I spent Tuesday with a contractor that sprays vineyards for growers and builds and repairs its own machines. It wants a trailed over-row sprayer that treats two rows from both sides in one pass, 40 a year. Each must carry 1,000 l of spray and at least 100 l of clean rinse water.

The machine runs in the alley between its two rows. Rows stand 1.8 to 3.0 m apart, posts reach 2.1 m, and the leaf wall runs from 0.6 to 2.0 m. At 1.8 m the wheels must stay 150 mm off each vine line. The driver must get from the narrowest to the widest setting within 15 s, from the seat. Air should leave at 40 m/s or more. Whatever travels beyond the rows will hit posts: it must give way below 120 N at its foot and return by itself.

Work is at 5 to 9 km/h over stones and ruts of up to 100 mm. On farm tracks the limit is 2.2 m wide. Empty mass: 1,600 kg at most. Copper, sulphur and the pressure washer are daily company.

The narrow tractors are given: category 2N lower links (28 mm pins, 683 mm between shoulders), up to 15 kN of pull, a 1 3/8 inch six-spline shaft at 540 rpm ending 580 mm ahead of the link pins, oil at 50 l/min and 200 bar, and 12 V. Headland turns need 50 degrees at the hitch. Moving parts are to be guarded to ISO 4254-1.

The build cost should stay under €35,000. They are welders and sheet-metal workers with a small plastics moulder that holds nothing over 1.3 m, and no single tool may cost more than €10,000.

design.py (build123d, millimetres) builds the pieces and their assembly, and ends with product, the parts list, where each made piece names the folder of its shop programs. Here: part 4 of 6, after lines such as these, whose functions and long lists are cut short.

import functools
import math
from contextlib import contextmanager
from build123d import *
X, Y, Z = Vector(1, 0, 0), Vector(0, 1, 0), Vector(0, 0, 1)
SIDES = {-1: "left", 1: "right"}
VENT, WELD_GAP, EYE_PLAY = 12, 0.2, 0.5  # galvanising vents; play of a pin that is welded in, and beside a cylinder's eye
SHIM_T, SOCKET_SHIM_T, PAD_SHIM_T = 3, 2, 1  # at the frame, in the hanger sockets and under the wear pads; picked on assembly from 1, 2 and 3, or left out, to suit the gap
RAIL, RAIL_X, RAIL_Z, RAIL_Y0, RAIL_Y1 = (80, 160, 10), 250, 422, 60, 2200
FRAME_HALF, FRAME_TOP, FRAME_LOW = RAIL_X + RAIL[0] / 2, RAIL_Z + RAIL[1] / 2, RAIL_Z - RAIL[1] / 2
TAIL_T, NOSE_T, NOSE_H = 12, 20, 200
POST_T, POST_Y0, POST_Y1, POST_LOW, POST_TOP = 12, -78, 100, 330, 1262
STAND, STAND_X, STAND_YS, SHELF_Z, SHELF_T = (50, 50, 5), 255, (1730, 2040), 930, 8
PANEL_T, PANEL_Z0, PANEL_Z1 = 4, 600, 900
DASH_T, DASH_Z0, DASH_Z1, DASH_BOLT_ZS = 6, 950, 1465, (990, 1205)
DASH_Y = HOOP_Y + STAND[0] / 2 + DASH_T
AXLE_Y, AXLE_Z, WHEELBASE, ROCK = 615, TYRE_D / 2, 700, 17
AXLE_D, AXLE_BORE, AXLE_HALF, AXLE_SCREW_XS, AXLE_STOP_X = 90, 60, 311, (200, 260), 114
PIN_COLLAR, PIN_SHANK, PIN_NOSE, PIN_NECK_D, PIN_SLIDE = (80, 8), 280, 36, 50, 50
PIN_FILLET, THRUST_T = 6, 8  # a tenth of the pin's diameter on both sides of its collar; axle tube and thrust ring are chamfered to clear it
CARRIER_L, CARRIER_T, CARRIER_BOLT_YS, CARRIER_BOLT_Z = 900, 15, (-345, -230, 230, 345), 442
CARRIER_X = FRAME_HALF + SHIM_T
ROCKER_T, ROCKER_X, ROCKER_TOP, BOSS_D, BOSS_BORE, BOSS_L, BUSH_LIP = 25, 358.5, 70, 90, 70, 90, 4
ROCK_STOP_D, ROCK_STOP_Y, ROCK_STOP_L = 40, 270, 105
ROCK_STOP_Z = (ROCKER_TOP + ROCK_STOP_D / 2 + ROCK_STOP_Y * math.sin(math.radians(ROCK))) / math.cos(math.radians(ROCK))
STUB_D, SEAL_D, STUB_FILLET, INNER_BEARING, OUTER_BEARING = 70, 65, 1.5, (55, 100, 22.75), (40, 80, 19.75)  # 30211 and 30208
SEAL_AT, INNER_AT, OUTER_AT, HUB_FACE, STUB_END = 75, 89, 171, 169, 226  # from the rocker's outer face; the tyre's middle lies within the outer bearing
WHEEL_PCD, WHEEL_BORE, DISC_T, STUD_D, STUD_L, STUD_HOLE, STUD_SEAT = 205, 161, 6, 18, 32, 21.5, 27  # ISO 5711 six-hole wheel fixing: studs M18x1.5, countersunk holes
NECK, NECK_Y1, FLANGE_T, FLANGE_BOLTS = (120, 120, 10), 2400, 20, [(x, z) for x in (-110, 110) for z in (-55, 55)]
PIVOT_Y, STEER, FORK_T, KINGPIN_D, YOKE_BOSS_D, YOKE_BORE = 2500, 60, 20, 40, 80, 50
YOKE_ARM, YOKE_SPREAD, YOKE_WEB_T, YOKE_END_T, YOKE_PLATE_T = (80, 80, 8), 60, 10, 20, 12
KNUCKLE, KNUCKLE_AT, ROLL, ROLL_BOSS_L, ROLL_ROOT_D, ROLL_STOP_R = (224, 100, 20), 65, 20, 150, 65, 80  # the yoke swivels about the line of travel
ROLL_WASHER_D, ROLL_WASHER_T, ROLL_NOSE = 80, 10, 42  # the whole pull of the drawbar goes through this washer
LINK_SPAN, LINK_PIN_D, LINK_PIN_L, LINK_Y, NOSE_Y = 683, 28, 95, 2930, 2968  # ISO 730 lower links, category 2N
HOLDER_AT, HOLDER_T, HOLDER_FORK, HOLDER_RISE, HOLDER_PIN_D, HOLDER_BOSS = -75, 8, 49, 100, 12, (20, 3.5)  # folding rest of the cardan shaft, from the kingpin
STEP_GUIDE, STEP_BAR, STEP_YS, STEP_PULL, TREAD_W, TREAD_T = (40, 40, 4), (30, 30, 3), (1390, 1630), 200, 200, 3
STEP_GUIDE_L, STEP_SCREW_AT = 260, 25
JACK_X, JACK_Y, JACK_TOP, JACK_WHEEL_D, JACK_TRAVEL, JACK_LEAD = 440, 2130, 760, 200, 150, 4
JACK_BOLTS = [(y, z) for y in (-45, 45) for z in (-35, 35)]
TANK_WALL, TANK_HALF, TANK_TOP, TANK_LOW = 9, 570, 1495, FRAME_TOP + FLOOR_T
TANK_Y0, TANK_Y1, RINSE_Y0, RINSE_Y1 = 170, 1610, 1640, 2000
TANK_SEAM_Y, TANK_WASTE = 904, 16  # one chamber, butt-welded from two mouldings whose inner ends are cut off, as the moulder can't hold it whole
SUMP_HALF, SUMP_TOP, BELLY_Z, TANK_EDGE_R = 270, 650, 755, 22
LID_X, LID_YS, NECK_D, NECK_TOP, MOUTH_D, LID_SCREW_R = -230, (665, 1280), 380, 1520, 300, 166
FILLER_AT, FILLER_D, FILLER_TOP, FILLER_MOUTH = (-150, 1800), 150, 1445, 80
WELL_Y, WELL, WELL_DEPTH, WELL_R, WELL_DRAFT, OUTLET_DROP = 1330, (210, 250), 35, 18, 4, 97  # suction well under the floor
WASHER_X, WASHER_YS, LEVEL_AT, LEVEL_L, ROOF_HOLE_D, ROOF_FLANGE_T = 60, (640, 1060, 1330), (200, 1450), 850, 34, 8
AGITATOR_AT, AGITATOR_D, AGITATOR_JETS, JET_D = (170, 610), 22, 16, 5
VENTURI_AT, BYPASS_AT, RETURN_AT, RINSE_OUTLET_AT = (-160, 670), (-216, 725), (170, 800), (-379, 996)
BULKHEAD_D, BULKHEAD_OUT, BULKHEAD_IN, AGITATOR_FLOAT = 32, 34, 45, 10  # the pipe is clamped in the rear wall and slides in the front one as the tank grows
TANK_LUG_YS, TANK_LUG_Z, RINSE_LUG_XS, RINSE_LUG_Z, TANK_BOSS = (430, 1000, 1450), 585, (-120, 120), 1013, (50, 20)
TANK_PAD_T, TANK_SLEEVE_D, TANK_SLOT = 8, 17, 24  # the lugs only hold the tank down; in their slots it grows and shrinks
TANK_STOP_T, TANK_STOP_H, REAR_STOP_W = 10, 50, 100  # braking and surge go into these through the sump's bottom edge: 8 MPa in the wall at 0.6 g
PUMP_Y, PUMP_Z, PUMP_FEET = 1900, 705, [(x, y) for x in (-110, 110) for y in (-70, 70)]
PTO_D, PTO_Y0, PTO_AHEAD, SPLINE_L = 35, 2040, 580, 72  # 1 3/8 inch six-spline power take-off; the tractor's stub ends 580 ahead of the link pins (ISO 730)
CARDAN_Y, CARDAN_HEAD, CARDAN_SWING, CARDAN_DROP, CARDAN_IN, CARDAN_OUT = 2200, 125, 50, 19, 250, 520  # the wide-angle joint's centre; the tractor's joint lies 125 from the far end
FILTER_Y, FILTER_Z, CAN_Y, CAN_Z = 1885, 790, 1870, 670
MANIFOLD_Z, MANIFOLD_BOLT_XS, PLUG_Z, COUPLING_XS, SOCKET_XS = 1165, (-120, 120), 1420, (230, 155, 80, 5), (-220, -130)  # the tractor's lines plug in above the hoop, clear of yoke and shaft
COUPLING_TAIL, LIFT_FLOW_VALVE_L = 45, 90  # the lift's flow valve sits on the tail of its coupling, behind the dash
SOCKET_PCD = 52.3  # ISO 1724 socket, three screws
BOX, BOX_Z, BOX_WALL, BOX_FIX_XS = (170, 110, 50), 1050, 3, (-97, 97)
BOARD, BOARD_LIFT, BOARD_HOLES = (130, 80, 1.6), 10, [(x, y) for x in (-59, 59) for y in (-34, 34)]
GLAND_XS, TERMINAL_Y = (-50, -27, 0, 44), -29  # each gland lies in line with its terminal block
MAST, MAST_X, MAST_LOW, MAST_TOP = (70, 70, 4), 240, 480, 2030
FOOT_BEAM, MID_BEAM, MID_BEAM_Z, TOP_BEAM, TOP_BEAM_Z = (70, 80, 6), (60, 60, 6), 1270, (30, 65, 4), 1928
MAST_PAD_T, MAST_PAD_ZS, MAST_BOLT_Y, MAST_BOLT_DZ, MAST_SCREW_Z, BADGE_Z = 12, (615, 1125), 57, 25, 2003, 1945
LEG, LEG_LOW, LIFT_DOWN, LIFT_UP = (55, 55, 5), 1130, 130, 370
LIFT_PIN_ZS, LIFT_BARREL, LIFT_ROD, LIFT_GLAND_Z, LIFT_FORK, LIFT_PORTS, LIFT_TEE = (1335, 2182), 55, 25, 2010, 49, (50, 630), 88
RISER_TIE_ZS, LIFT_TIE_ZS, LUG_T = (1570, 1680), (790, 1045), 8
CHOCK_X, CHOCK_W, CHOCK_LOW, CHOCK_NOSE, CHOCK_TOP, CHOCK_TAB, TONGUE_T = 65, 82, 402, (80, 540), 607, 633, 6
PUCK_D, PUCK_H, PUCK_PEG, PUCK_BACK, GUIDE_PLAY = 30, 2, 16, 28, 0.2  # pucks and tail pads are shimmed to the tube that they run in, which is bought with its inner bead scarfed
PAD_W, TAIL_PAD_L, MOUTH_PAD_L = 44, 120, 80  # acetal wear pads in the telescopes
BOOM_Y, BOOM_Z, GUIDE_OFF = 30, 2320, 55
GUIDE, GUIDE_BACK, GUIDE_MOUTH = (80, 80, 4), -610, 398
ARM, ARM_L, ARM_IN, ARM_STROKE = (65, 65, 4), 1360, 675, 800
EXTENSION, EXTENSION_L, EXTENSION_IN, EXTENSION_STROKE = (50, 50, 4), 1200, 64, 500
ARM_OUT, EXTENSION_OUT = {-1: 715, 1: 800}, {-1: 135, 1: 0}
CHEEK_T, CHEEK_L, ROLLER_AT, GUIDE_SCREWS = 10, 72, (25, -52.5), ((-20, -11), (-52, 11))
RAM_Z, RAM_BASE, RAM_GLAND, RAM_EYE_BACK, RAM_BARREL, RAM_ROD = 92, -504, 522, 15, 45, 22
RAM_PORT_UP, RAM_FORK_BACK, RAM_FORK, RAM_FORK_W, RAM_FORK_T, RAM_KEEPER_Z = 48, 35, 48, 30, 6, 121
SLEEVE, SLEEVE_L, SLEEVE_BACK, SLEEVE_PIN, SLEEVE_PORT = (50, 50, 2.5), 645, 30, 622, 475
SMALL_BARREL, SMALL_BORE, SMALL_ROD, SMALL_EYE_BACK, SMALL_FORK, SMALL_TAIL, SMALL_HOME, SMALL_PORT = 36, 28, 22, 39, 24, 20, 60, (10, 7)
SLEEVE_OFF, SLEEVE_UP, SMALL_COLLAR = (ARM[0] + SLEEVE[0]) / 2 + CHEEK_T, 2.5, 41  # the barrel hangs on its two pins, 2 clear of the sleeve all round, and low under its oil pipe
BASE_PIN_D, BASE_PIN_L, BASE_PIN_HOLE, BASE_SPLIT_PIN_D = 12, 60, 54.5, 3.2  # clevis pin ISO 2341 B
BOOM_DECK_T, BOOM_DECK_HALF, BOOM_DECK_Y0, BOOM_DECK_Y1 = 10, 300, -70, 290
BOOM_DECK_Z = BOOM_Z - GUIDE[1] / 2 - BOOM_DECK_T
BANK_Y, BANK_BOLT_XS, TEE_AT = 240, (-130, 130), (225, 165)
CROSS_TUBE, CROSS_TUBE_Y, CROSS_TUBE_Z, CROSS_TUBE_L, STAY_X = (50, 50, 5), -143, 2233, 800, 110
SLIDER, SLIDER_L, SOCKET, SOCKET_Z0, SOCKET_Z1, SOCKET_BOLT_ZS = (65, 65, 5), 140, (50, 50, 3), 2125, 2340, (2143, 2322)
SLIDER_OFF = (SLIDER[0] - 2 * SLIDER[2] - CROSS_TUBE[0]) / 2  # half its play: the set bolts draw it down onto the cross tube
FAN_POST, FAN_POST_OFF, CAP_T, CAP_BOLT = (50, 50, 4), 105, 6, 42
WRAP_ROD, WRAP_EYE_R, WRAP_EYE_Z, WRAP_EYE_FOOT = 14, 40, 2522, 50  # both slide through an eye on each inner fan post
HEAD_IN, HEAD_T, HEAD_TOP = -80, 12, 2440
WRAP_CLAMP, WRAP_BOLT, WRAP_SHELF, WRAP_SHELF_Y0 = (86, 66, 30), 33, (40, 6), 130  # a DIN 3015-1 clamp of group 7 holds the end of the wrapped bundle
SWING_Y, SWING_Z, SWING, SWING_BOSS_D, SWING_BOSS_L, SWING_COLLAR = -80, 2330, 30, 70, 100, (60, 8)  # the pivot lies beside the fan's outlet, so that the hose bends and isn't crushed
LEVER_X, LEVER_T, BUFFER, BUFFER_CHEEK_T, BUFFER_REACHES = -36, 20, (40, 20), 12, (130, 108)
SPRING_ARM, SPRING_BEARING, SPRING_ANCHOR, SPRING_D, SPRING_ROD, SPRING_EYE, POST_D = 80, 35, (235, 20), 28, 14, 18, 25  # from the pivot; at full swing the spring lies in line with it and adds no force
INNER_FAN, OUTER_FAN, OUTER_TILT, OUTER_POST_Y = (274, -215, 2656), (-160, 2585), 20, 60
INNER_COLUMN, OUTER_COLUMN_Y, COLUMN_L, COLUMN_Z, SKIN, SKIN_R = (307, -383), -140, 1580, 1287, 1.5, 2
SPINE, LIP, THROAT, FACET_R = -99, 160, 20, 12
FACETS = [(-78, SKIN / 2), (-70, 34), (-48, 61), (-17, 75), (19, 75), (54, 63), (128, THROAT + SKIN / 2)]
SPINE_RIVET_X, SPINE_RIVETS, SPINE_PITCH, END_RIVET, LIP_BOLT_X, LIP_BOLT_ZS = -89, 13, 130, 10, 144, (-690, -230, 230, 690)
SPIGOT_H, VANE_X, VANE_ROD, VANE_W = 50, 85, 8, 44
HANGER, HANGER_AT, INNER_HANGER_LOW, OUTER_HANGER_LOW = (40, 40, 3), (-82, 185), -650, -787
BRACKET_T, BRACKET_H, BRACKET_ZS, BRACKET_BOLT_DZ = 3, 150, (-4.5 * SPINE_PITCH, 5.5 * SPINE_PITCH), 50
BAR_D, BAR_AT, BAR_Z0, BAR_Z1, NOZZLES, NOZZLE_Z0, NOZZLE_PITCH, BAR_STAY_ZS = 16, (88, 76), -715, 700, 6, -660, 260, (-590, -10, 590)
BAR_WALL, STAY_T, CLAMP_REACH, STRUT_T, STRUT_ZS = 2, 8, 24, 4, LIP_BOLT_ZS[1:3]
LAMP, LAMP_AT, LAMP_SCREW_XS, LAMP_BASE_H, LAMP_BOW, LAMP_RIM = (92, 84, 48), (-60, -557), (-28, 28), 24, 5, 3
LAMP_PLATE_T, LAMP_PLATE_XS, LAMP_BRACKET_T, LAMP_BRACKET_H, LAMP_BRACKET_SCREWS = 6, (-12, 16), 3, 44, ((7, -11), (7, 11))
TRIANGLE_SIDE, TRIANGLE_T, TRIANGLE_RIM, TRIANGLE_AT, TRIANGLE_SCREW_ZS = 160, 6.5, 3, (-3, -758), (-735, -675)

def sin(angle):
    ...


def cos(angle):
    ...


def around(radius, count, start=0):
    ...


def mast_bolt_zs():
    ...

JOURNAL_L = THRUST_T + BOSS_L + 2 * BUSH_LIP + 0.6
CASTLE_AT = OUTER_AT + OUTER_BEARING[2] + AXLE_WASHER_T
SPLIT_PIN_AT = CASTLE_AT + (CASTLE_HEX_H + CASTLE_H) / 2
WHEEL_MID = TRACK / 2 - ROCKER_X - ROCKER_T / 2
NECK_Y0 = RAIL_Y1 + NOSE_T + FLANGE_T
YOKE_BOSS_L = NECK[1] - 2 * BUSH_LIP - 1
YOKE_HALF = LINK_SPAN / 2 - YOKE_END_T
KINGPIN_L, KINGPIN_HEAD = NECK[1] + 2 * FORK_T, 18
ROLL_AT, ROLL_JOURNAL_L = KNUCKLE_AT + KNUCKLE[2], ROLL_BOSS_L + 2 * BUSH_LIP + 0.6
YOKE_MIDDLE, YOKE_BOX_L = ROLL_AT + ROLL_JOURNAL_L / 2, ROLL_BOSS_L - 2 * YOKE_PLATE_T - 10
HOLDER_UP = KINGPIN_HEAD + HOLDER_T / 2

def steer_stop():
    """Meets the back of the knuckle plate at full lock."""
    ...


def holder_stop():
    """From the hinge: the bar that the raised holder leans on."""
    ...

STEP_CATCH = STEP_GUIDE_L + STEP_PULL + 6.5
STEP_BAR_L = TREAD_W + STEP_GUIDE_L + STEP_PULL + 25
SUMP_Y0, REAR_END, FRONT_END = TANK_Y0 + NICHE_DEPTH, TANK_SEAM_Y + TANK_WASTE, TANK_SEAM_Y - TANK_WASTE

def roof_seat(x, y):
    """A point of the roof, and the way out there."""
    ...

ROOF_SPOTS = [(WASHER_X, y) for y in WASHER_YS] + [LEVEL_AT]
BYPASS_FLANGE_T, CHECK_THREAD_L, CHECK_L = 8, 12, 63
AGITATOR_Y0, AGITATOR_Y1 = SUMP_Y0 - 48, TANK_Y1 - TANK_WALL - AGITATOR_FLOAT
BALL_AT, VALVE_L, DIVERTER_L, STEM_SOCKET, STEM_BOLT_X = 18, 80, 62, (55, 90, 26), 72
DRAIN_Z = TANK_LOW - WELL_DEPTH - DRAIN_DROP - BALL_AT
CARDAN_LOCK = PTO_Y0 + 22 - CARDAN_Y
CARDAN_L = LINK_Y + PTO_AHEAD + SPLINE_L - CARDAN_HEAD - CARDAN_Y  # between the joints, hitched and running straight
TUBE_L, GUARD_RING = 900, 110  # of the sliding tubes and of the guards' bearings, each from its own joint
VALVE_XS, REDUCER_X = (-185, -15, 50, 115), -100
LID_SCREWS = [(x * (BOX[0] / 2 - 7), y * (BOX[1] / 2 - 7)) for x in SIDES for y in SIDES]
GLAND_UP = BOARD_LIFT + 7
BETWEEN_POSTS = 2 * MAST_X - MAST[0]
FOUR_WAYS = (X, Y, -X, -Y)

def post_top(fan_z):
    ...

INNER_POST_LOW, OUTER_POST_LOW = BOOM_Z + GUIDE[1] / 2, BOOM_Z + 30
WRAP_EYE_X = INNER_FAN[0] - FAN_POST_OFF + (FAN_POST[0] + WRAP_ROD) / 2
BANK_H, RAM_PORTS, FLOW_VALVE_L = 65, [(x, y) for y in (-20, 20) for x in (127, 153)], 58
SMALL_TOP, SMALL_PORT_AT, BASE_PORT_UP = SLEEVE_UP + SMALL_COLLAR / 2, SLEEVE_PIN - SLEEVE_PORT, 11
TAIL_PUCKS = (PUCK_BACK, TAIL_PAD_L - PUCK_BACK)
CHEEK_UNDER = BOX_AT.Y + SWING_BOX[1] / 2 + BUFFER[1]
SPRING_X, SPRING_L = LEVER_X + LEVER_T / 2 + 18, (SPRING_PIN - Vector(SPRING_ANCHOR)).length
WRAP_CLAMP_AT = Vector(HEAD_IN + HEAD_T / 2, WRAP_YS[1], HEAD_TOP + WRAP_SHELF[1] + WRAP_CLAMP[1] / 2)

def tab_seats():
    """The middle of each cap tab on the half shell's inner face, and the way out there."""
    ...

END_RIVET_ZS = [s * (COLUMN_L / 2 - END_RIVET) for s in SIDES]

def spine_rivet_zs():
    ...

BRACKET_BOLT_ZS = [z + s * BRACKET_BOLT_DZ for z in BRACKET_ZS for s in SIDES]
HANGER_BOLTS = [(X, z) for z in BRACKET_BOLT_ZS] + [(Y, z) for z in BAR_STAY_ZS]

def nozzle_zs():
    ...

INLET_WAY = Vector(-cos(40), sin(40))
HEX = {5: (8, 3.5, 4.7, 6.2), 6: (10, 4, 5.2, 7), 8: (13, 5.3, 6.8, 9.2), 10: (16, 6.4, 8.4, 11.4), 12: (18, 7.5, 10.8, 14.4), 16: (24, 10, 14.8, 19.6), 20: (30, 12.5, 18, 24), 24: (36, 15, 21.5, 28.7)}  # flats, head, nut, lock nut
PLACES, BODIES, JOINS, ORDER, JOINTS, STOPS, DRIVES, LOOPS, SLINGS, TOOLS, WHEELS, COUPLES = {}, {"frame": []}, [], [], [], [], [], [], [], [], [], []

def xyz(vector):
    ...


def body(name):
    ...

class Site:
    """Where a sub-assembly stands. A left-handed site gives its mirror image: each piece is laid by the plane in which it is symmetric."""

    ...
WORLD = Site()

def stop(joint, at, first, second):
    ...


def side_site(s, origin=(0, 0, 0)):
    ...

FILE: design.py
def build_wheel(h, name, rocker):
    with h.group(name + " hub", Z, 140):
        with body(name):
            hub = h.put("Wheel hub", h.axial())
        for kind, at, way in (("Inner", INNER_AT, Z), ("Outer", OUTER_AT + OUTER_BEARING[2], -Z)):
            with body(name):
                cup = h.lay(kind + " cup", h.axial((0, 0, at), way), press=hub)
            h.step(cup + h.lay(kind + " cone", h.axial((0, 0, at), way)), -way)
        with body(name):
            h.put("Hub seal", h.axial((0, 0, SEAL_AT)), -Z, press=hub)
    h.put("Axle washer", h.axial((0, 0, OUTER_AT + OUTER_BEARING[2])), Z)
    h.put("Axle nut", h.axial((0, 0, CASTLE_AT)), Z)
    h.put("Split pin 5x45", h.along((0, 0, SPLIT_PIN_AT)), Y)
    with body(name):
        h.put("Hub cap", h.axial(), Z, press=hub)
        tyre = h.lay("Tyre", h.axial((0, 0, WHEEL_MID)))
        h.step(h.lay("Rim", h.axial((0, 0, WHEEL_MID))) + tyre, Z, 260)
        h.screw("Wheel nut", STUD_L, [(x, y, HUB_FACE + DISC_T) for x, y in around(WHEEL_PCD / 2, 6)], Z)
    JOINTS.append({"name": name, "type": "hinge", "on": rocker, "moves": name, "at": xyz(h.point((0, 0, WHEEL_MID))), "axis": xyz(X)})
    WHEELS.append([name, tyre[0]])


def build_running_gear():
    a, stops = Site((0, AXLE_Y, AXLE_Z)), {}
    with a.group("axle", -Z, 160):
        left = a.put("Axle tube", a.along(z=-X, y=Z))
        right = a.put("Axle tube", a.along(z=X, y=Z), X, weld=left)
        for s, half in zip(SIDES, (left, right)):
            carrier = a.put("Axle carrier", a.flat((s * (CARRIER_X + CARRIER_T / 2), 0, 0), Y, Z), X * s, weld=half)
            stops[s] = a.put("Rocker stop", [a.axial((s * (CARRIER_X + CARRIER_T), k * ROCK_STOP_Y, ROCK_STOP_Z), X * s) for k in SIDES], X * s, weld=carrier)
    for s, side in SIDES.items():
        r, name = side_site(s, (0, AXLE_Y, AXLE_Z)), side + " rocker"
        r.put("Axle shim", [r.flat((FRAME_HALF + SHIM_T / 2, k * sum(CARRIER_BOLT_YS[2:]) / 2, CARRIER_BOLT_Z - AXLE_Z), Y, Z) for k in SIDES], -Z, 200)
        r.bolt(16, [(CARRIER_X + CARRIER_T, y, CARRIER_BOLT_Z - AXLE_Z) for y in CARRIER_BOLT_YS], X, CARRIER_T + SHIM_T + RAIL[0])
        collar = AXLE_HALF + PIN_COLLAR[1]
        r.put("Rocker pin", r.axial((collar, 0, 0), X), X, PIN_SHANK + 10)
        r.set_bolt(16, 30, [(x, 0, 0.2 - AXLE_BORE / 2) for x in AXLE_SCREW_XS], -Z, (AXLE_D - AXLE_BORE) / 2 + 0.2)
        r.set_bolt(16, 30, [(AXLE_STOP_X, 0, -PIN_NECK_D / 2)], -Z, (AXLE_D - PIN_NECK_D) / 2)
        r.put("Thrust ring", r.axial((collar, 0, 0), X), X, JOURNAL_L + PIN_NOSE + 5)
        boss_at, hubs = collar + (THRUST_T + JOURNAL_L - BOSS_L) / 2, [r.within((ROCKER_X + ROCKER_T / 2, k * WHEELBASE / 2, 0), Y, Z, X) for k in SIDES]
        with body(name), r.group(name, X, 160):
            rocker = r.put("Rocker", r.flat((ROCKER_X, 0, 0), Y, Z))
            boss = r.put("Rocker boss", r.axial((boss_at, 0, 0), X), X, 80, weld=rocker)
            r.put("Stub axle", [h.axial() for h in hubs], X, weld=rocker)
            for at, way in ((boss_at, X), (boss_at + BOSS_L, -X)):
                r.put("Rocker bush", r.axial((at, 0, 0), way), -way, press=boss)
        r.put("Wide washer M24", r.axial((collar + JOURNAL_L, 0, 0), X), X)
        r.put("Lock nut M24", r.axial((collar + JOURNAL_L + 5, 0, 0), X), X)
        a.joint(name, "hinge", "frame", (s * ROCKER_X, 0, 0), X, (-ROCK, ROCK), holds_by="load")
        for k, pin in zip(SIDES, stops[s]):
            stop(name, k * ROCK, rocker, [pin])
        for h, end in zip(hubs, ("rear", "front")):
            with body(name):
                build_wheel(h, f"{side} {end} wheel", name)


def build_drawbar():
    """The yoke pitches on the link pins, rolls on the knuckle's pin and steers about the kingpin."""
    d = Site((0, PIVOT_Y, RAIL_Z))
    hinge = d.within((0, HOLDER_AT, KINGPIN_L / 2 + HOLDER_UP))
    with d.group("neck", Y):
        flange = d.put("Neck flange", d.flat((0, NECK_Y0 - PIVOT_Y - FLANGE_T / 2, 0), X, Z))
        neck = d.put("Neck tube", d.along((0, NECK_Y0 - PIVOT_Y, 0), Y, Z), Y, weld=flange)
        forks = [d.put("Fork plate", d.flat((0, 0, s * (NECK[1] + FORK_T) / 2)), Z * s, weld=neck)[0] for s in SIDES]
        stops = [d.put("Steer stop", d.axial((s * steer_stop()[0], steer_stop()[1], -NECK[1] / 2)), X * s, weld=forks) for s in SIDES]
        lugs = hinge.put("Holder lug", [hinge.flat((s * (HOLDER_FORK + LUG_T) / 2, 0, 0), Y, Z) for s in SIDES], Z, weld=forks[1:])
        bar = hinge.put("Holder stop", hinge.axial((-HOLDER_FORK / 2, *holder_stop()), X), Z, weld=lugs)
    d.bolt(20, [(x, NECK_Y0 - PIVOT_Y, z) for x, z in FLANGE_BOLTS], Y, FLANGE_T + NOSE_T)
    with body("drawbar"), d.group("knuckle", Y, 200):
        knuckle = d.put("Knuckle plate", d.flat((0, KNUCKLE_AT + KNUCKLE[2] / 2, 0), X, Z))
        d.put("Roll pin", d.axial((0, ROLL_AT, 0), Y), Y, weld=knuckle)
        pegs = d.put("Roll stop", [d.axial((s * ROLL_STOP_R, KNUCKLE_AT, 0), Y) for s in SIDES], Y, weld=knuckle)
        webs = d.put("Yoke web", [d.flat((0, 0, s * (KNUCKLE[1] / 2 - YOKE_WEB_T + 1))) for s in SIDES], -Y, weld=knuckle)
        boss = d.put("Yoke boss", d.axial((0, 0, -YOKE_BOSS_L / 2)), Z, 140, weld=webs)
        for s in SIDES:
            d.put("Yoke bush", d.axial((0, 0, s * YOKE_BOSS_L / 2), Z * -s), Z * s, press=boss)
    kingpin = d.put("Kingpin", d.axial((0, 0, KINGPIN_L / 2)), Z, KINGPIN_L + PIN_NOSE + 5)
    d.put("Wide washer M24", d.axial((0, 0, -KINGPIN_L / 2), -Z), -Z)
    d.put("Lock nut M24", d.axial((0, 0, -KINGPIN_L / 2 - 5), -Z), -Z)
    d.joint("drawbar", "hinge", "frame", (0, 0, 0), Z, (-STEER, STEER))
    y = d.within((0, YOKE_MIDDLE, 0))
    with body("yoke roll"), y.group("yoke", Y, 220):
        box = y.put("Yoke box", y.along((0, -YOKE_BOX_L / 2, 0), Y, Z))
        rear, front = (y.put(piece, y.flat((0, s * (YOKE_BOX_L + YOKE_PLATE_T) / 2, 0), X, Z), Y * s, weld=box) for s, piece in zip(SIDES, ("Yoke stop plate", "Yoke front plate")))
        boss = y.put("Roll boss", y.axial((0, -ROLL_BOSS_L / 2, 0), Y), Y, ROLL_BOSS_L + 10, weld=rear + front)
        for s in SIDES:
            f, way = side_site(s, (0, 0, RAIL_Z)), Vector(sin(YOKE_SPREAD), cos(YOKE_SPREAD))
            arm = f.put("Yoke arm", f.axial((NECK[0] / 2, PIVOT_Y + YOKE_MIDDLE, 0), way, way.cross(Z)), X, weld=box)
            end = f.put("Yoke end", f.flat((YOKE_HALF + YOKE_END_T / 2, 0, 0), Y, Z), X, weld=arm)
            f.put("Link pin", f.axial((LINK_SPAN / 2, LINK_Y, 0), X), X, weld=end)
        for s in SIDES:
            y.put("Rocker bush", y.axial((0, s * ROLL_BOSS_L / 2, 0), Y * -s), Y * s, press=boss)
    with body("drawbar"):
        y.put("Roll washer", y.axial((0, (ROLL_JOURNAL_L + ROLL_WASHER_T) / 2, 0), Y), Y)
        y.put("Lock nut M24", y.axial((0, ROLL_JOURNAL_L / 2 + ROLL_WASHER_T, 0), Y), Y)
    y.joint("yoke roll", "hinge", "drawbar", (0, 0, 0), Y, (-ROLL, ROLL), holds_by="load")
    for s, bar_at_lock in zip(SIDES, stops):
        stop("drawbar", -s * STEER, knuckle, bar_at_lock)
        stop("yoke roll", s * ROLL, rear, pegs)
    with body("cardan holder"), hinge.group("cardan holder", [Z * 2, Y * 10, Z * 100]):
        holder = hinge.put("Cardan holder", hinge.flat())
        hinge.put("Holder boss", hinge.axial((EYE_PLAY - HOLDER_FORK / 2, 0, 0), X), -Y, weld=holder)
    hinge.pin(HOLDER_PIN_D, (HOLDER_FORK / 2 + LUG_T, 0, 0), X, HOLDER_FORK + 2 * LUG_T)
    hinge.joint("cardan holder", "hinge", "frame", (0, 0, 0), X, (0, HOLDER_RISE), after={"cardan pitch": 5})  # folded flat for work, raised for parking
    stop("cardan holder", 0, holder, kingpin)
    stop("cardan holder", HOLDER_RISE, holder, bar)


def build_step_and_jack(guides):
    w, z, start = WORLD, FRAME_LOW - STEP_GUIDE[1] / 2, -FRAME_HALF - TREAD_W
    with body("step"):
        with w.group("step", -X, STEP_BAR_L):
            bars = w.put("Step bar", [w.along((start, y, z), X, Z) for y in STEP_YS])
            tread = w.put("Step tread", w.flat((start + TREAD_W / 2, sum(STEP_YS) / 2, z + STEP_BAR[1] / 2), Y, Z), Z, weld=bars)
        catches = w.bolt(8, [(STEP_CATCH - FRAME_HALF, y, z - STEP_BAR[1] / 2) for y in STEP_YS], -Z, STEP_BAR[1], [Y * 60, Z * -200])
    wing = w.screw("Wing screw", 20, [(STEP_SCREW_AT - FRAME_HALF, STEP_YS[1], z - STEP_BAR[1] / 2 - 20)], -Z)
    w.joint("step", "slide", "frame", (0, STEP_YS[0], z), -X, (0, STEP_PULL), holds_by=[wing[0], bars[1]])
    stop("step", 0, tread, guides)
    stop("step", STEP_PULL, catches, guides)
    j = Site((JACK_X, JACK_Y, 0))
    jack = j.lay("Jack tube", j.axial())
    with body("jack leg"):
        leg = j.lay("Jack leg", j.axial())
    with body("jack crank"):
        crank = j.lay("Jack crank", j.axial())
    with body("jack wheel"):
        wheel = j.lay("Jack wheel", j.axial((0, 0, JACK_WHEEL_D / 2), X))
    j.step(jack + leg + crank + wheel, X, 120)
    j.screw("Bolt M12x20", 20, [(FRAME_HALF + 23 - JACK_X, y, RAIL_Z + z) for y, z in JACK_BOLTS], X)
    j.joint("jack leg", "slide", "frame", (0, 0, 500), Z, (0, JACK_TRAVEL), holds_by=[leg[0], crank[0]])
    j.joint("jack crank", "hinge", "frame", (0, 0, JACK_TOP), Z)
    j.joint("jack wheel", "hinge", "jack leg", (0, 0, JACK_WHEEL_D / 2), X)
    COUPLES.append({"follows": "jack crank", "drive": "jack leg", "ratio": 360 / JACK_LEAD, "between": [crank[0], leg[0]], "unit": True})
    stop("jack leg", 0, leg, jack)
    stop("jack leg", JACK_TRAVEL, leg, jack)
    WHEELS.append(["jack wheel", wheel[0]])


def roof_site(x, y):
    at, out = roof_seat(x, y)
    ahead = (Y - out * out.Y).normalized()
    return Site(at, ahead, out.cross(ahead), out)


def bolt_tank(spots, way):
    """A rubber pad fills the gap between boss and lug; the bolt is tight on a sleeve, so that the lug doesn't grip the tank."""
    w, faces = WORLD, [at + way * TANK_BOSS[1] for at in spots]
    w.put("Tank pad", [w.axial(at, way) for at in faces], way.cross(Z), 70)
    w.put("Tank sleeve", [w.axial(at, way) for at in faces], way, 30)
    w.put("Wide washer M12", [w.axial(at + way * (TANK_PAD_T + LUG_T), way) for at in faces], way, 20)
    w.screw("Bolt M12x35", 35, [at + way * (TANK_PAD_T + LUG_T + 3) for at in faces], way)


def fit_valve(valve, knob, place, spigot, path):
    case = WORLD.lay(valve, place, crimp=spigot)  # crimp: a compression socket that can be undone
    WORLD.step(case + WORLD.lay(knob, place), path)
    return case


def build_tanks():
    """HDPE bosses and fittings are spin-welded; the seam is a butt weld through the whole wall."""
    w, (x, z) = WORLD, AGITATOR_AT
    with w.group("main tank", [Z * (TANK_STOP_H + 5), Y * -40, Z * 1200]):
        rear = w.put("Rear tank", w.axial())
        front = w.put("Front tank", w.axial(), Y, weld=rear)
        chamber = lambda y: rear if y < TANK_SEAM_Y else front
        for y in TANK_LUG_YS:
            for s in SIDES:
                w.put("Tank boss", w.axial((s * SUMP_HALF, y, TANK_LUG_Z), X * s), X * s, weld=chamber(y))
        outlet = w.put("Tank outlet", w.axial((0, WELL_Y, TANK_LOW - WELL_DEPTH), -Z, Y), -Z, weld=front)
        w.put("Venturi", w.axial((VENTURI_AT[0], TANK_Y1, VENTURI_AT[1]), Y), Y, 180, weld=front)
        w.put("Bypass flange", w.axial((BYPASS_AT[0], TANK_Y1, BYPASS_AT[1]), Y), Y, weld=front)
        w.screw("Check valve", CHECK_THREAD_L, [(BYPASS_AT[0], TANK_Y1 + BYPASS_FLANGE_T, BYPASS_AT[1])], Y)
        w.put("Return elbow", w.axial((RETURN_AT[0], TANK_Y1, RETURN_AT[1]), Y, -Z), Y, weld=front)
        bulkhead = w.put("Pipe bulkhead", w.axial((x, TANK_Y1, z), Y), Y, weld=front)
        w.put("Pipe gland", w.axial((x, SUMP_Y0, z), -Y), -Y, weld=rear)
        pipe = w.put("Agitator pipe", w.along((x, AGITATOR_Y0, z), Y, Z), -Y, 1450)
        w.put("Pipe gland nut", w.axial((x, SUMP_Y0, z), -Y), -Y, crimp=pipe)  # crimp: its grip ring
        flush = w.axial((x, AGITATOR_Y0, z), -Y, Z)
        w.put("Valve cap", flush, -Y, press=fit_valve("Ball valve", "Valve knob", flush, pipe, [Y * -80]))  # flushes the pipe
        for spot, piece in zip(ROOF_SPOTS, ("Last tank washer", "Tank washer", "Tank washer", "Level gauge")):
            r = roof_site(*spot)
            r.put("Roof flange", r.axial(), Z, 20, weld=chamber(spot[1]))
            r.put(piece, r.axial(), Z, LEVEL_L + 15 if spot == LEVEL_AT else 160)
        for y in LID_YS:
            lid = Site((LID_X, y, NECK_TOP))
            seat = lid.put("Lid ring", lid.axial(), Z)
            lid.screw("Tapping screw 4.8x16", 16, [(u, v, 5) for u, v in around(LID_SCREW_R, 6)], Z)
            lid.put("Strainer", lid.axial(), Z, 240, rests=seat)
            lid.step(lid.lay("Lid", lid.axial()) + lid.lay("Lid vent", lid.axial()), Z)
    for s in SIDES:
        bolt_tank([Vector(s * SUMP_HALF, y, TANK_LUG_Z) for y in TANK_LUG_YS], X * s)
    fit_valve("Diverter valve", "Diverter knob", w.along((x, TANK_Y1 + BULKHEAD_OUT, z), Y, Z), bulkhead, [Y * 650])  # switches the agitator
    w.screw("Check valve", CHECK_THREAD_L, [(x, TANK_Y1 + BULKHEAD_OUT + DIVERTER_L, z)], Y)
    fit_valve("Drain valve", "Drain stem", w.axial((0, WELL_Y, DRAIN_Z + BALL_AT), -Z, X), outlet, [Z * -60])
    w.put("Drain handle", w.axial((STEM_SOCKET[0], WELL_Y, DRAIN_Z), X, Z), X, FRAME_HALF)
    w.bolt(5, [(STEM_BOLT_X, WELL_Y - STEM_SOCKET[2] / 2, DRAIN_Z)], -Y, STEM_SOCKET[2])
    with w.group("rinse tank", Z, 600):
        rinse = w.put("Rinse tank", w.axial())
        w.put("Tank boss", [w.axial((x, RINSE_Y1, RINSE_LUG_Z), Y) for x in RINSE_LUG_XS], Y, weld=rinse)
        w.put("Rinse outlet", w.axial((RINSE_OUTLET_AT[0], RINSE_Y1, RINSE_OUTLET_AT[1]), Y), Y, weld=rinse)
        w.put("Filler cap", w.axial((*FILLER_AT, FILLER_TOP)), Z, press=rinse)
    bolt_tank([Vector(x, RINSE_Y1, RINSE_LUG_Z) for x in RINSE_LUG_XS], Y)


PANEL_IN = STAND_X + STAND[0] / 2
FILTER_SITE = Site((-PANEL_IN - PANEL_T, FILTER_Y, FILTER_Z), -Y, Z, -X)
PUMP_SITE = Site((0, PUMP_Y, PUMP_Z), -X, Z, Y)
CARDAN_SITE = PUMP_SITE.within((0, 0, CARDAN_Y - PUMP_Y))
MANIFOLD_SITE = Site((0, DASH_Y, MANIFOLD_Z), -X, Z, Y)
BOX_SITE = Site((0, DASH_Y, BOX_Z), -X, Z, Y)

def build_filter_and_can():
    f, can = FILTER_SITE, Site((PANEL_IN + PANEL_T, CAN_Y, CAN_Z), Y, Z, X)
    f.put("Suction filter", f.axial(), Z)
    f.screw("Bolt M8x16", 16, [(x, 55, -PANEL_T) for x in (-45, 45)], -Z, [Z * -70, X * -600])
    can.put("Hand wash can", can.axial(), Z)
    can.screw("Bolt M8x16", 16, [(x, 0, -PANEL_T) for x in (-70, 70)], -Z, [Z * -70, X * 600])


def build_pump():
    """Goes in last: for service it draws out forward, under the dash and over the drawbar, with its four bolts and the cardan shaft off."""
    w, p = WORLD, PUMP_SITE
    with body("pump"):
        shaft = p.lay("Pump shaft", p.axial())
    bowl = p.lay("Pump guard", p.axial())
    p.step(p.lay("Pump", p.axial()) + bowl + shaft, [Y * 12, Z * 370, Y * 55, Z * 400])
    w.screw("Bolt M12x25", 25, [(x, PUMP_Y + y, FRAME_TOP) for x, y in PUMP_FEET], -Z)
    p.joint("pump", "hinge", "frame", (0, 0, 0), Z)  # turned by the tractor's power take-off at 540 rpm
    return bowl


def build_cardan(bowl):
    """At full lock it swings 47 degrees and shortens by 120."""
    c, parts = CARDAN_SITE, {}
    for name, piece in (("pump", "Cardan yoke"), ("cardan pitch", "Cardan cross"), ("cardan swing", "Cardan shaft"), ("cardan slide", "Cardan sleeve"), ("rear guard", "Cardan guard"), ("front guard", "Cardan front guard")):
        with body(name):
            parts[name] = c.lay(piece, c.axial())
    c.step(sum(parts.values(), []), Z, 220)
    with body("pump"):
        c.put("Set screw M10x12", c.axial((PTO_D / 2 - 0.6 + 12, 0, CARDAN_LOCK), X), X, 90)
    c.joint("cardan pitch", "hinge", "pump", (0, 0, 0), -X, (-CARDAN_DROP, CARDAN_SWING), holds_by="load")
    c.joint("cardan swing", "hinge", "cardan pitch", (0, 0, 0), Y, (-CARDAN_SWING, CARDAN_SWING), holds_by="load")
    c.joint("cardan slide", "slide", "cardan swing", (0, 0, TUBE_L), Z, (-CARDAN_IN, CARDAN_OUT), comes_out=True, holds_by="load")
    c.joint("rear guard", "hinge", "cardan swing", (0, 0, GUARD_RING), Z)  # the guards stand still on the turning shaft
    c.joint("front guard", "hinge", "cardan slide", (0, 0, CARDAN_L - GUARD_RING), Z)
    for joint, at in (("cardan pitch", CARDAN_SWING), ("cardan swing", -CARDAN_SWING), ("cardan swing", CARDAN_SWING)):
        stop(joint, at, parts["rear guard"], bowl)
    stop("cardan slide", -CARDAN_IN, parts["cardan slide"], parts["cardan swing"])


def steered(angle):
    """The drawbar at that angle, and the cardan shaft as the tractor carries it round."""
    arm = CARDAN_Y + CARDAN_L - PIVOT_Y
    reach = Vector(arm * sin(angle), PIVOT_Y - CARDAN_Y + arm * cos(angle))
    return {"drawbar": angle, "cardan swing": round(math.degrees(math.atan2(reach.X, reach.Y)), 1), "cardan slide": round(reach.length - CARDAN_L)}


def build_dash():
    w, m, b = WORLD, MANIFOLD_SITE, BOX_SITE
    with w.group("dash", Y, 120):
        w.put("Dash plate", w.flat((0, DASH_Y - DASH_T / 2, 0), X, Z))
        m.put("Manifold", m.axial(), Z)
        m.screw("Valve drive", 14, [(x, 55, 55) for x in VALVE_XS], Y)
        m.screw("Bolt M10x20", 20, [(x, 0, -DASH_T) for x in MANIFOLD_BOLT_XS], -Z)
        b.put("Junction box", b.axial(), Z)
        b.screw("Cap screw M5x10", 10, [(x, 0, BOX_WALL) for x in BOX_FIX_XS], Z)
        b.screw("Gland", 10, [(x, -BOX[1] / 2, GLAND_UP) for x in GLAND_XS], -Y)
        b.put("Relay board", b.axial((0, 0, BOARD_LIFT)), [Z * 10, Y * 3, Z * 60])
        b.screw("Cap screw M3x8", 8, [(x, y, BOARD_LIFT + BOARD[2]) for x, y in BOARD_HOLES], Z)
        b.put("Junction lid", b.flat((0, 0, BOX[2] + 2)), Z)
        b.screw("Cap screw M4x12", 12, [(x, y, BOX[2] + 4) for x, y in LID_SCREWS], Z)
        light, control = (Site((x, DASH_Y, PLUG_Z), X, -Z, Y) for x in SOCKET_XS)
        light.put("Light socket", light.axial(), Z)
        light.screw("Cap screw M5x12", 12, [(x, y, 6) for x, y in around(SOCKET_PCD / 2, 3, 60)], Z, [Z * 50, X * -200])
        control.screw("Control socket", 20, [(0, 0, 0)], Z)
        for piece, xs in (("Oil coupling", COUPLING_XS[:-1]), ("Lift coupling", COUPLING_XS[-1:])):
            w.screw(piece, COUPLING_TAIL, [(x, DASH_Y, PLUG_Z) for x in xs], Y)
        w.screw("Bulkhead nut", COUPLING_TAIL, [(x, DASH_Y - DASH_T, PLUG_Z) for x in (*COUPLING_XS, SOCKET_XS[1])], -Y)
    w.bolt(10, [(s * STAND_X, DASH_Y, z) for s in SIDES for z in DASH_BOLT_ZS], Y, DASH_T + STAND[0])
    w.screw("Lift flow valve", 12, [(COUPLING_XS[-1], DASH_Y - COUPLING_TAIL, PLUG_Z)], -Y)


def build_mast():
    w = WORLD
    with w.group("mast", Z, 800):
        tubes = w.put("Mast tube", [w.axial((s * MAST_X, 0, MAST_LOW)) for s in SIDES])
        foot = w.put("Foot beam", w.along((-BETWEEN_POSTS / 2, 0, MAST_LOW + FOOT_BEAM[1] / 2), X, Z), -Y, 100, weld=tubes)
        middle = w.put("Middle beam", w.along((-BETWEEN_POSTS / 2, 0, MID_BEAM_Z), X, Z), -Y, 100, weld=tubes)
        w.put("Top beam", w.along((-MAST_X - 20, (MAST[1] + TOP_BEAM[0]) / 2, TOP_BEAM_Z), X, Z), Y, weld=tubes)
        w.put("Lift foot lug", [w.flat((s * (LIFT_FORK + LUG_T) / 2, 0, MID_BEAM_Z + MID_BEAM[1] / 2), Y, Z) for s in SIDES], Z, weld=middle)
        tongues = w.put("Chock tongue", [w.flat((s * CHOCK_X, -(FOOT_BEAM[0] + TONGUE_T) / 2, 0), X, Z) for s in SIDES], -Y, weld=foot)
        for s, post in zip(SIDES, tubes):
            m = side_site(s, (MAST_X, 0, 0))
            m.put("Mast pad", [m.flat(((MAST[0] + MAST_PAD_T) / 2, 0, z), Y, Z) for z in MAST_PAD_ZS], X, weld=[post])
            m.put("Mast strap", m.flat((0, -MAST[1] / 2 - 4, BADGE_Z), X, Z), -Y, weld=[post])
            for way in FOUR_WAYS:
                m.put("Weld nut M20", m.axial(Z * MAST_SCREW_Z + way * (MAST[0] / 2), way), way, weld=[post])
    for s in SIDES:
        w.put("Mast shim", [w.flat((s * (FRAME_HALF - SHIM_T / 2), 0, z), Y, Z) for z in MAST_PAD_ZS], -Y, 180)
        w.bolt(12, [(s * (FRAME_HALF + POST_T), MAST_BOLT_Y, z) for z in mast_bolt_zs()], X * s, POST_T + SHIM_T + MAST_PAD_T, then=[X * (-110 * s), Y * -400])
    for piece, zs, face in (("Riser tie", RISER_TIE_ZS, Y), ("Lift hose tie", LIFT_TIE_ZS, -Y)):
        w.step(w.lay(piece, [w.flat((MAST_X, 0, z), X, face) for z in zs], tie=tubes[1:]), in_place="tied")
    for s, tongue in zip(SIDES, tongues):  # press: the slot's sprung lips grip the tongue, and let go by hand
        w.put("Chock", w.flat((s * CHOCK_X, -FOOT_BEAM[0] / 2 - 10, 0), -Y, Z), Z, 220, press=[tongue])


def fit_pucks(site, centre, ways, section, holder):
    for way in ways:
        site.put("Puck", site.axial(centre + way * (section[0] / 2 + PAD_SHIM_T), way), way, 10, press=holder)


def fit_tail_pads(a, tail, section, holder):
    ways, flat = (Y, Z, -Y, -Z), lambda way, out: a.axial(Vector(tail, GUIDE_OFF, 0) + way * (section[0] / 2 + out), way, X)
    for way in ways:
        a.put("Tail shim", flat(way, PAD_SHIM_T / 2), way, 10)
    for x in TAIL_PUCKS:
        fit_pucks(a, Vector(tail + x, GUIDE_OFF, 0), ways, section, holder)
    for way in ways:
        a.put("Tail pad", flat(way, PAD_SHIM_T + PUCK_H / 2), way, 10)


def boom_site(s):
    return Site((0, BOOM_Y, BOOM_Z), X * s, Y * s)


def weld_mouth(a, mouth, section, holder, cheek_name):
    """The cheeks of a telescope's mouth, and the nuts for its brass screws."""
    off = (section[0] + CHEEK_T) / 2
    outer = a.put(cheek_name.capitalize(), a.flat((mouth, GUIDE_OFF + off, 0), X, Z), Y, weld=holder)
    a.put("Tapped " + cheek_name, a.flat((mouth, GUIDE_OFF - off, 0), X, Z), -Y, weld=holder)
    a.put("Weld nut M20", [a.axial((mouth + x, GUIDE_OFF + off + CHEEK_T / 2, z), Y) for x, z in GUIDE_SCREWS], Y, weld=outer)
    return outer


def set_mouth(a, mouth, section, inner, roller_name, drawn_out=()):
    """drawn_out: the copies that are slid out of the way while the pads go in."""
    x, z = mouth + ROLLER_AT[0], ROLLER_AT[1]
    pads = a.lay("Mouth pad", [a.flat((mouth, GUIDE_OFF + s * ((inner[0] + PUCK_H) / 2 + GUIDE_PLAY), 0), X, Z) for s in SIDES])
    a.step(pads, [X * (MOUTH_PAD_L + 5), Z * -120], **({"aside": {name: xyz(a.way(X * 100)) for name in drawn_out}} if drawn_out else {}))
    a.put(roller_name, a.axial((x, GUIDE_OFF - inner[0] / 2, z), Y), -Z)
    a.pin(16, (x, GUIDE_OFF + section[0] / 2 + CHEEK_T, z), Y, section[0] + 2 * CHEEK_T)
    for piece, length, s in (("Brass screw M20x35", 35, 1), ("Brass screw M10x20", 20, -1)):
        a.put(piece, [a.axial((mouth + along, GUIDE_OFF + s * (inner[0] / 2 + GUIDE_PLAY + PUCK_H + length), up), Y * s) for along, up in GUIDE_SCREWS], Y * s, 130)


def hanger_x():
    return INNER_COLUMN[0] + HANGER_AT[0]


def build_carriage():
    w = WORLD
    with body("lift"), w.group("carriage", Z, 950):
        deck = w.put("Boom deck", w.flat((0, 0, BOOM_DECK_Z + BOOM_DECK_T / 2)))
        legs = w.put("Leg", [w.axial((s * MAST_X, 0, LEG_LOW)) for s in SIDES], -Z, weld=deck)
        w.put("Lift head lug", [w.flat((s * (LIFT_FORK + LUG_T) / 2, 0, BOOM_DECK_Z), Y, -Z) for s in SIDES], -Z, weld=deck)
        stays = w.put("Cross stay", [w.flat((s * STAY_X, 0, 0), Y, Z) for s in SIDES], -Z, weld=deck)
        w.put("Cross tube", w.along((-CROSS_TUBE_L / 2, CROSS_TUBE_Y, CROSS_TUBE_Z), X, Z), -Y, weld=stays)
        guides = []
        for s, side in SIDES.items():
            a = boom_site(s)
            with a.group(side + " guide", Z, 200):
                guide = a.put("Guide tube", a.along((GUIDE_BACK, GUIDE_OFF, 0), X, Z), weld=deck)
                weld_mouth(a, GUIDE_MOUTH, GUIDE, guide, "guide cheek")
                for k in SIDES:
                    a.put("Ram plate", a.flat((0, GUIDE_OFF + k * (GUIDE[0] + CHEEK_T) / 2, 0), X, Z), Y * k, weld=guide)
                a.put("Ram fork", [a.flat((GUIDE_MOUTH - RAM_FORK_BACK, GUIDE_OFF + k * (RAM_FORK + RAM_FORK_T) / 2, GUIDE[1] / 2), X, Z) for k in SIDES], Z, weld=guide)
            guides += guide
        for s in SIDES:
            x = s * (INNER_FAN[0] - FAN_POST_OFF)
            foot = w.put("Post cap", w.flat((x, BOOM_Y, INNER_POST_LOW + CAP_T / 2), Y, X), Z, weld=guides)
            post = w.put("Inner fan post", w.axial((x, BOOM_Y, INNER_POST_LOW + CAP_T)), Z, weld=foot)
            w.put("Post cap", w.flat((x, BOOM_Y, post_top(INNER_FAN[2]) + CAP_T / 2), Y, X), Z, weld=post)
            w.put("Wrap eye", w.flat((s * WRAP_EYE_X, BOOM_Y, WRAP_EYE_Z - WRAP_EYE_R - WRAP_EYE_FOOT), Y, Z), X * s, weld=post)
        for s, leg in zip(SIDES, legs):
            centre = Vector(s * MAST_X, 0, LEG_LOW + PUCK_BACK)
            for way in FOUR_WAYS:
                w.put("Puck shim", w.axial(centre + way * ((LEG[0] + PAD_SHIM_T) / 2), way), way, 10)
            fit_pucks(w, centre, FOUR_WAYS, LEG, [leg])
        w.put("Spray tee", [w.axial((s * TEE_AT[0], TEE_AT[1], BOOM_DECK_Z)) for s in SIDES], -Z)
        w.screw("Bolt M8x20", 20, [(s * TEE_AT[0], TEE_AT[1], BOOM_DECK_Z + BOOM_DECK_T) for s in SIDES], Z)
        w.put("Valve bank", w.axial((0, BANK_Y, BOOM_DECK_Z + BOOM_DECK_T)), Z)
        w.screw("Bolt M10x25", 25, [(x, BANK_Y, BOOM_DECK_Z) for x in BANK_BOLT_XS], -Z)
        w.screw("Flow valve", 10, [(s * x, BANK_Y + y, BOOM_DECK_Z + BOOM_DECK_T + BANK_H) for s in SIDES for x, y in RAM_PORTS], Z)
    for way in FOUR_WAYS:
        w.screw("Brass screw M20x25", 25, [Vector(s * MAST_X, 0, MAST_SCREW_Z) + way * (LEG[0] / 2 + GUIDE_PLAY + 25) for s in SIDES], way)
    home, out = w.axial((0, 0, LIFT_PIN_ZS[0])), w.axial((0, 0, LIFT_PIN_ZS[0] + LIFT_DOWN))
    fixed = w.lay("Lift barrel", home) + w.lay("Lift valve", home)
    with body("lift"):
        moving = w.lay("Lift rod", out) + w.lay("Lift eye", out)
    w.step(fixed + moving, -Y, 250)
    for z, name in zip(LIFT_PIN_ZS, ("frame", "lift")):
        with body(name):
            w.pin(20, (-LIFT_FORK / 2 - LUG_T, 0, z), -X, LIFT_FORK + 2 * LUG_T)
    w.joint("lift", "slide", "frame", (0, 0, MAST_TOP), Z, (-LIFT_DOWN, LIFT_UP))
    DRIVES.append({"joint": "lift", "by": [fixed[0], moving[0]], "rated": 19000, "peak": 25000, "speed": 80, "brake": True})  # bore 45 at 120 and 160 bar; lowered by its load
    for s, side in SIDES.items():
        c, seat = side_site(s, (hanger_x(), CROSS_TUBE_Y + SLIDER_OFF, CROSS_TUBE_Z - SLIDER_OFF)), SLIDER[2] + 2 * SLIDER_OFF
        spots = [(k * 40, 0, -SLIDER[1] / 2) for k in SIDES]
        with body("lift"):
            with c.group(side + " slider", X, 260):
                slider = c.put("Slider", c.along((-SLIDER_L / 2, 0, 0), X, -Z))
                socket = c.put("Hanger socket", c.axial((0, -(SLIDER[0] + SOCKET[1]) / 2, SOCKET_Z0 - c.origin.Z)), -Y, weld=slider)
                for k in SIDES:
                    c.put("Slider wing", c.flat((0, 3 - SLIDER[0] / 2, k * SLIDER[1] / 2), X, Z * k), Z * k, weld=socket)
                c.put("Weld nut M12", [c.axial(at, -Z) for at in spots], -Z, weld=slider)
            c.set_bolt(12, 30, [(x, y, z + seat) for x, y, z in spots], -Z, seat + HEX[12][2])


def mouth_at(s):
    return ARM_IN + ARM_OUT[s]


def head_site(s):
    return side_site(s, (mouth_at(s) + EXTENSION_IN + EXTENSION_OUT[s] - HEAD_IN, 0, 0))


def swing_site(s):
    """On the breakaway's axis, level with the outer column's centre."""
    return head_site(s).within((0, SWING_Y, SWING_Z))


def build_arm(s):
    a, h, p, side, mouth = boom_site(s), head_site(s), swing_site(s), SIDES[s], mouth_at(s)
    arm, extension, end, sleeve_y = side + " arm", side + " extension", mouth + EXTENSION_IN + EXTENSION_OUT[s], GUIDE_OFF + SLEEVE_OFF
    with body(arm), a.group(arm, X, 420):
        arm_tube = a.put("Arm tube", a.along((mouth - ARM_L, GUIDE_OFF, 0), X, Z))
        outer = weld_mouth(a, mouth, ARM, arm_tube, "arm cheek")
        shelf = a.put("Sleeve shelf", a.flat((mouth, sleeve_y - SLEEVE[0] / 2, RAM_Z + SLEEVE_UP - SLEEVE[1] / 2 - 3)), Y, weld=outer)
        a.put("Ram sleeve", a.along((mouth - SLEEVE_BACK - SLEEVE_L, sleeve_y, RAM_Z + SLEEVE_UP), X, Z), Z, weld=outer + shelf)
        fit_tail_pads(a, mouth - ARM_L, ARM, arm_tube)
    with body("lift"):
        set_mouth(a, GUIDE_MOUTH, GUIDE, ARM, "Arm roller")
    with body(extension), a.group(extension, X, EXTENSION_L):
        inner = a.put("Extension tube", a.along((end - EXTENSION_L, GUIDE_OFF, 0), X, Z))
        head = h.put("Head plate", h.flat((HEAD_IN + HEAD_T / 2, 0, 0), Y, Z), X, weld=inner)
        a.put("Rod lug", [a.flat((end, sleeve_y + k * (SMALL_FORK + LUG_T) / 2, RAM_Z), Z, -X) for k in SIDES], -X, weld=head)
        post = h.put("Outer fan post", h.axial((-FAN_POST_OFF, OUTER_POST_Y, OUTER_POST_LOW)), Z, 120, weld=head)
        h.put("Post cap", h.flat((-FAN_POST_OFF, OUTER_POST_Y, post_top(OUTER_FAN[1]) + CAP_T / 2), Y, X), Z, weld=post)
        p.put("Swing pin", p.axial((HEAD_IN + HEAD_T, 0, 0), X), X, weld=head)
        p.put("Spring post", p.axial((SPRING_X, *SPRING_ANCHOR), X), X, weld=head)
        p.put("Head cheek", p.flat((HEAD_IN + HEAD_T, 0, CHEEK_UNDER + BUFFER_CHEEK_T / 2)), X, weld=head)
        under_clamp = WRAP_CLAMP_AT - Z * (WRAP_CLAMP[1] / 2)
        h.put("Wrap shelf", h.flat(under_clamp - Z * (WRAP_SHELF[1] / 2)), Z, weld=head)
        h.put("Wrap clamp", h.flat(WRAP_CLAMP_AT), Z)
        h.bolt(6, [under_clamp + (0, k * WRAP_BOLT, WRAP_CLAMP[1]) for k in SIDES], Z, WRAP_CLAMP[1] + WRAP_SHELF[1])
        buffers = [p.screw("Buffer", 8, [(LEVER_X, y, z)], way) for y, z, way in zip(BUFFER_REACHES, (CHEEK_UNDER, CHEEK_UNDER + BUFFER_CHEEK_T), (-Z, Z))]
        fit_tail_pads(a, end - EXTENSION_L, EXTENSION, inner)
    with body(arm):
        moving = a.lay("Arm rod", a.along((RAM_BASE + ARM_OUT[s], GUIDE_OFF, RAM_Z), X, Z))
    with body("lift"):
        fixed = a.lay("Arm barrel", a.along((RAM_BASE, GUIDE_OFF, RAM_Z), X, Z))
        a.step(fixed + moving, [Z * 75, Y * 300])
        a.pin(16, (RAM_BASE, GUIDE_OFF + GUIDE[0] / 2 + CHEEK_T, RAM_Z), Y, GUIDE[0] + 2 * CHEEK_T, [Z * 120])
        a.pin(12, (GUIDE_MOUTH - RAM_FORK_BACK, GUIDE_OFF + RAM_FORK / 2 + RAM_FORK_T, RAM_KEEPER_Z), Y, RAM_FORK + 2 * RAM_FORK_T, [Z * 60])
    with body(arm):
        a.pin(16, (mouth - RAM_EYE_BACK, GUIDE_OFF + ARM[0] / 2 + CHEEK_T, RAM_Z), Y, ARM[0] + 2 * CHEEK_T)
    a.joint(arm, "slide", "lift", (GUIDE_MOUTH, GUIDE_OFF, 0), X, (-ARM_OUT[s], ARM_STROKE - ARM_OUT[s]))
    DRIVES.append({"joint": arm, "by": fixed + moving, "rated": 3500, "peak": 4600, "speed": 100, "brake": True})  # bore 35, rod 22, pulling at 60 bar and at the 80 where the bank relieves it; 5.8 l/min out, 3.5 in
    base = mouth - SLEEVE_BACK - SLEEVE_PIN
    with body(arm):
        set_mouth(a, mouth, ARM, EXTENSION, "Extension roller", BODIES[extension])
    with body(extension):
        moving = a.lay("Extension rod", a.along((base + EXTENSION_OUT[s], sleeve_y, RAM_Z), X, Z))
    with body(arm):
        fixed = a.lay("Extension barrel", a.along((base, sleeve_y, RAM_Z), X, Z))
        a.step(fixed + moving, [X * -880, Z * 40, Y * 300])
        pin = a.within((base, sleeve_y + SLEEVE[0] / 2, RAM_Z), -X, Z, Y)
        pin.screw("Base pin", BASE_PIN_L, [(0, 0, 0)], Z)
        pin.put("Washer M12", pin.axial((0, 0, -SLEEVE[0]), -Z), [Z * -11, Y * 80])
        pin.put("Split pin 3.2x20", pin.axial((0, 0, -BASE_PIN_HOLE)), Y)
        a.put("Banjo", a.axial((base + SMALL_PORT_AT, sleeve_y, RAM_Z + SMALL_TOP), Z, X), Z)
        a.screw("Hose nipple", 10, [(base - SMALL_TAIL, sleeve_y, RAM_Z + BASE_PORT_UP)], -X)
    with body(extension):
        a.pin(12, (end - SMALL_EYE_BACK, sleeve_y + SMALL_FORK / 2 + LUG_T, RAM_Z), Y, SMALL_FORK + 2 * LUG_T, [Z * 38, Y * 150])
    a.joint(extension, "slide", arm, (mouth, GUIDE_OFF, 0), X, (-EXTENSION_OUT[s], EXTENSION_STROKE - EXTENSION_OUT[s]))
    DRIVES.append({"joint": extension, "by": fixed + moving, "rated": 2800, "peak": 3700, "speed": 100, "brake": True})  # bore 28, rod 22, pulling at 120 and 160 bar; 3.7 l/min out, 1.4 in
    return buffers


def fit_rivets(c, grip, spots, way):
    c.put(f"Rivet grip {grip:g}", [c.axial(at, way) for at in spots], way, 15)


def build_column(c, name):
    """Shell, outlet and vane; the spigot, spacers and vane are TIG welded."""
    top = COLUMN_L / 2
    vane_rod = c.put("Vane rod", c.axial((VANE_X, 0, 0)))
    with c.group(name + " cap", -Z, COLUMN_L + 100):
        caps = c.put("Top cap", c.axial((0, 0, top)))
        spigot = c.put("Spigot", c.axial((0, 0, top)), Z, weld=caps)
    c.put("Vane", c.flat((VANE_X + VANE_ROD / 2, 0, 0), X, Z), X, weld=vane_rod)
    c.put("Thin nut M8", c.axial((VANE_X, 0, SKIN - top)), -Z, 30)
    c.put("Bottom cap", c.axial((0, 0, -top), -Z), -Z)
    c.put("Lock nut M8", c.axial((VANE_X, 0, -top), -Z), -Z, 25)
    with c.group(name + " outlet", X):
        strip = c.put("Outlet strip", c.flat())
        c.put("Lip spacer", [c.axial((LIP_BOLT_X, SKIN - THROAT, z), Y) for z in LIP_BOLT_ZS], -X, weld=strip)
    for s in (1, -1):
        shell = c.put("Column shell", c.flat(y=Y * s), Y * s, 120)
        for at, out in tab_seats():
            face = at + out * SKIN
            fit_rivets(c, 2 * SKIN, [(face.X, s * face.Y, z) for z in END_RIVET_ZS], Vector(out.X, s * out.Y))
        fit_rivets(c, 2 * SKIN, [(LIP_BOLT_X, s * (THROAT + SKIN), z) for z in END_RIVET_ZS], Y * s)
    c.bolt(6, [(LIP_BOLT_X, -THROAT - SKIN, z) for z in LIP_BOLT_ZS if z not in STRUT_ZS], -Y, 2 * (THROAT + SKIN))
    held = [z + s * SPINE_PITCH / 2 for z in BRACKET_ZS for s in SIDES]
    fit_rivets(c, 2 * SKIN, [(SPINE_RIVET_X, -SKIN, z) for z in spine_rivet_zs() if z not in held], -Y)
    c.put("Hanger bracket", [c.flat((0, 0, z)) for z in BRACKET_ZS], -X)
    fit_rivets(c, 2 * SKIN + BRACKET_T, [(SPINE_RIVET_X, -SKIN - BRACKET_T, z) for z in held], -Y)
    return spigot, shell


def weld_hanger(c, piece, foot):
    post = c.put(piece, c.axial((*HANGER_AT, foot)))
    for way, z in HANGER_BOLTS:
        c.put("Hanger sleeve", c.axial(Vector(*HANGER_AT, z) - way * (HANGER[0] / 2), way), way, weld=post)
    c.put("Lip strut", [c.flat((0, 0, z)) for z in STRUT_ZS], -Y, weld=post)
    return post


def fit_nozzle_bar(c, name):
    """The column is bolted to its hanger."""
    x, y = HANGER_AT
    c.bolt(8, [(x - HANGER[0] / 2 - BRACKET_T, y, z) for z in BRACKET_BOLT_ZS], -X, HANGER[0] + BRACKET_T)
    c.bolt(6, [(LIP_BOLT_X, -THROAT - SKIN, z) for z in STRUT_ZS], -Y, 2 * (THROAT + SKIN) + STRUT_T)
    aim = Vector(cos(15), -sin(15))
    with c.group(name + " bar", X, 300):
        bar = c.put("Nozzle bar", c.axial((*BAR_AT, BAR_Z0), Z, aim))
        TOOLS.append({"on": bar[0], "at": xyz(c.point((*BAR_AT, 0))), "payload_kg": 1})  # the liquid in the bar and its hose
        for z in sorted(nozzle_zs() + list(BAR_STAY_ZS)):
            piece, place = ("Bar clamp", c.along((*BAR_AT, z))) if z in BAR_STAY_ZS else ("Nozzle body", c.axial((*BAR_AT, z), Z, aim))
            c.put(piece, place, Z, BAR_Z1 - z + 40, clamp=bar)
        c.put("Bar cap", c.axial((*BAR_AT, BAR_Z0), -Z), -Z, 20, crimp=bar)  # crimp, here and at the inlet: a cutting ring under its nut
        c.put("Bar inlet", c.axial((*BAR_AT, BAR_Z1), Z, -INLET_WAY), Z, 20, crimp=bar)
        c.put("Bar stay", [c.flat((0, 0, z)) for z in BAR_STAY_ZS], Y)
        c.screw("Bolt M8x20", 20, [(BAR_AT[0], BAR_AT[1] + CLAMP_REACH + STAY_T, z) for z in BAR_STAY_ZS], Y)
    c.bolt(8, [(x, y + HANGER[1] / 2, z) for z in BAR_STAY_ZS], Y, HANGER[1] + STAY_T)


LAMP_FACE = -FACETS[3][1] - SKIN / 2 - LAMP_PLATE_T


def fit_lights(c, name, shell):
    (x, z), front = LAMP_AT, LAMP_FACE - LAMP_BRACKET_T
    c.put("Lamp plate", c.flat((0, LAMP_FACE + LAMP_PLATE_T / 2, 0), X, Z), -Y, weld=shell)
    with c.group(name + " lamp", -Y):
        c.put("Lamp bracket", c.flat((0, front + LAMP_BRACKET_T / 2, z), X, Z))
        c.step(c.lay("Lamp", c.axial((x, front, z), -Y, X)) + c.lay("Lamp lens", c.axial((x, front, z), -Y, X)), -Y)
        c.screw("Cap screw M5x10", 10, [(x + dx, LAMP_FACE, z) for dx in LAMP_SCREW_XS], Y)
    c.screw("Cap screw M5x8", 8, [(at, front, z + dz) for at, dz in LAMP_BRACKET_SCREWS], -Y)
    back, lens = (c.along((TRIANGLE_AT[0], LAMP_FACE - TRIANGLE_T * share, TRIANGLE_AT[1]), -Y, Z) for share in (0.5, 0.75))
    c.step(c.lay("Triangle back", back) + c.lay("Triangle", lens), -Y)
    c.screw("Cap screw M5x12", 12, [(TRIANGLE_AT[0], LAMP_FACE - TRIANGLE_T, at) for at in TRIANGLE_SCREW_ZS], -Y)
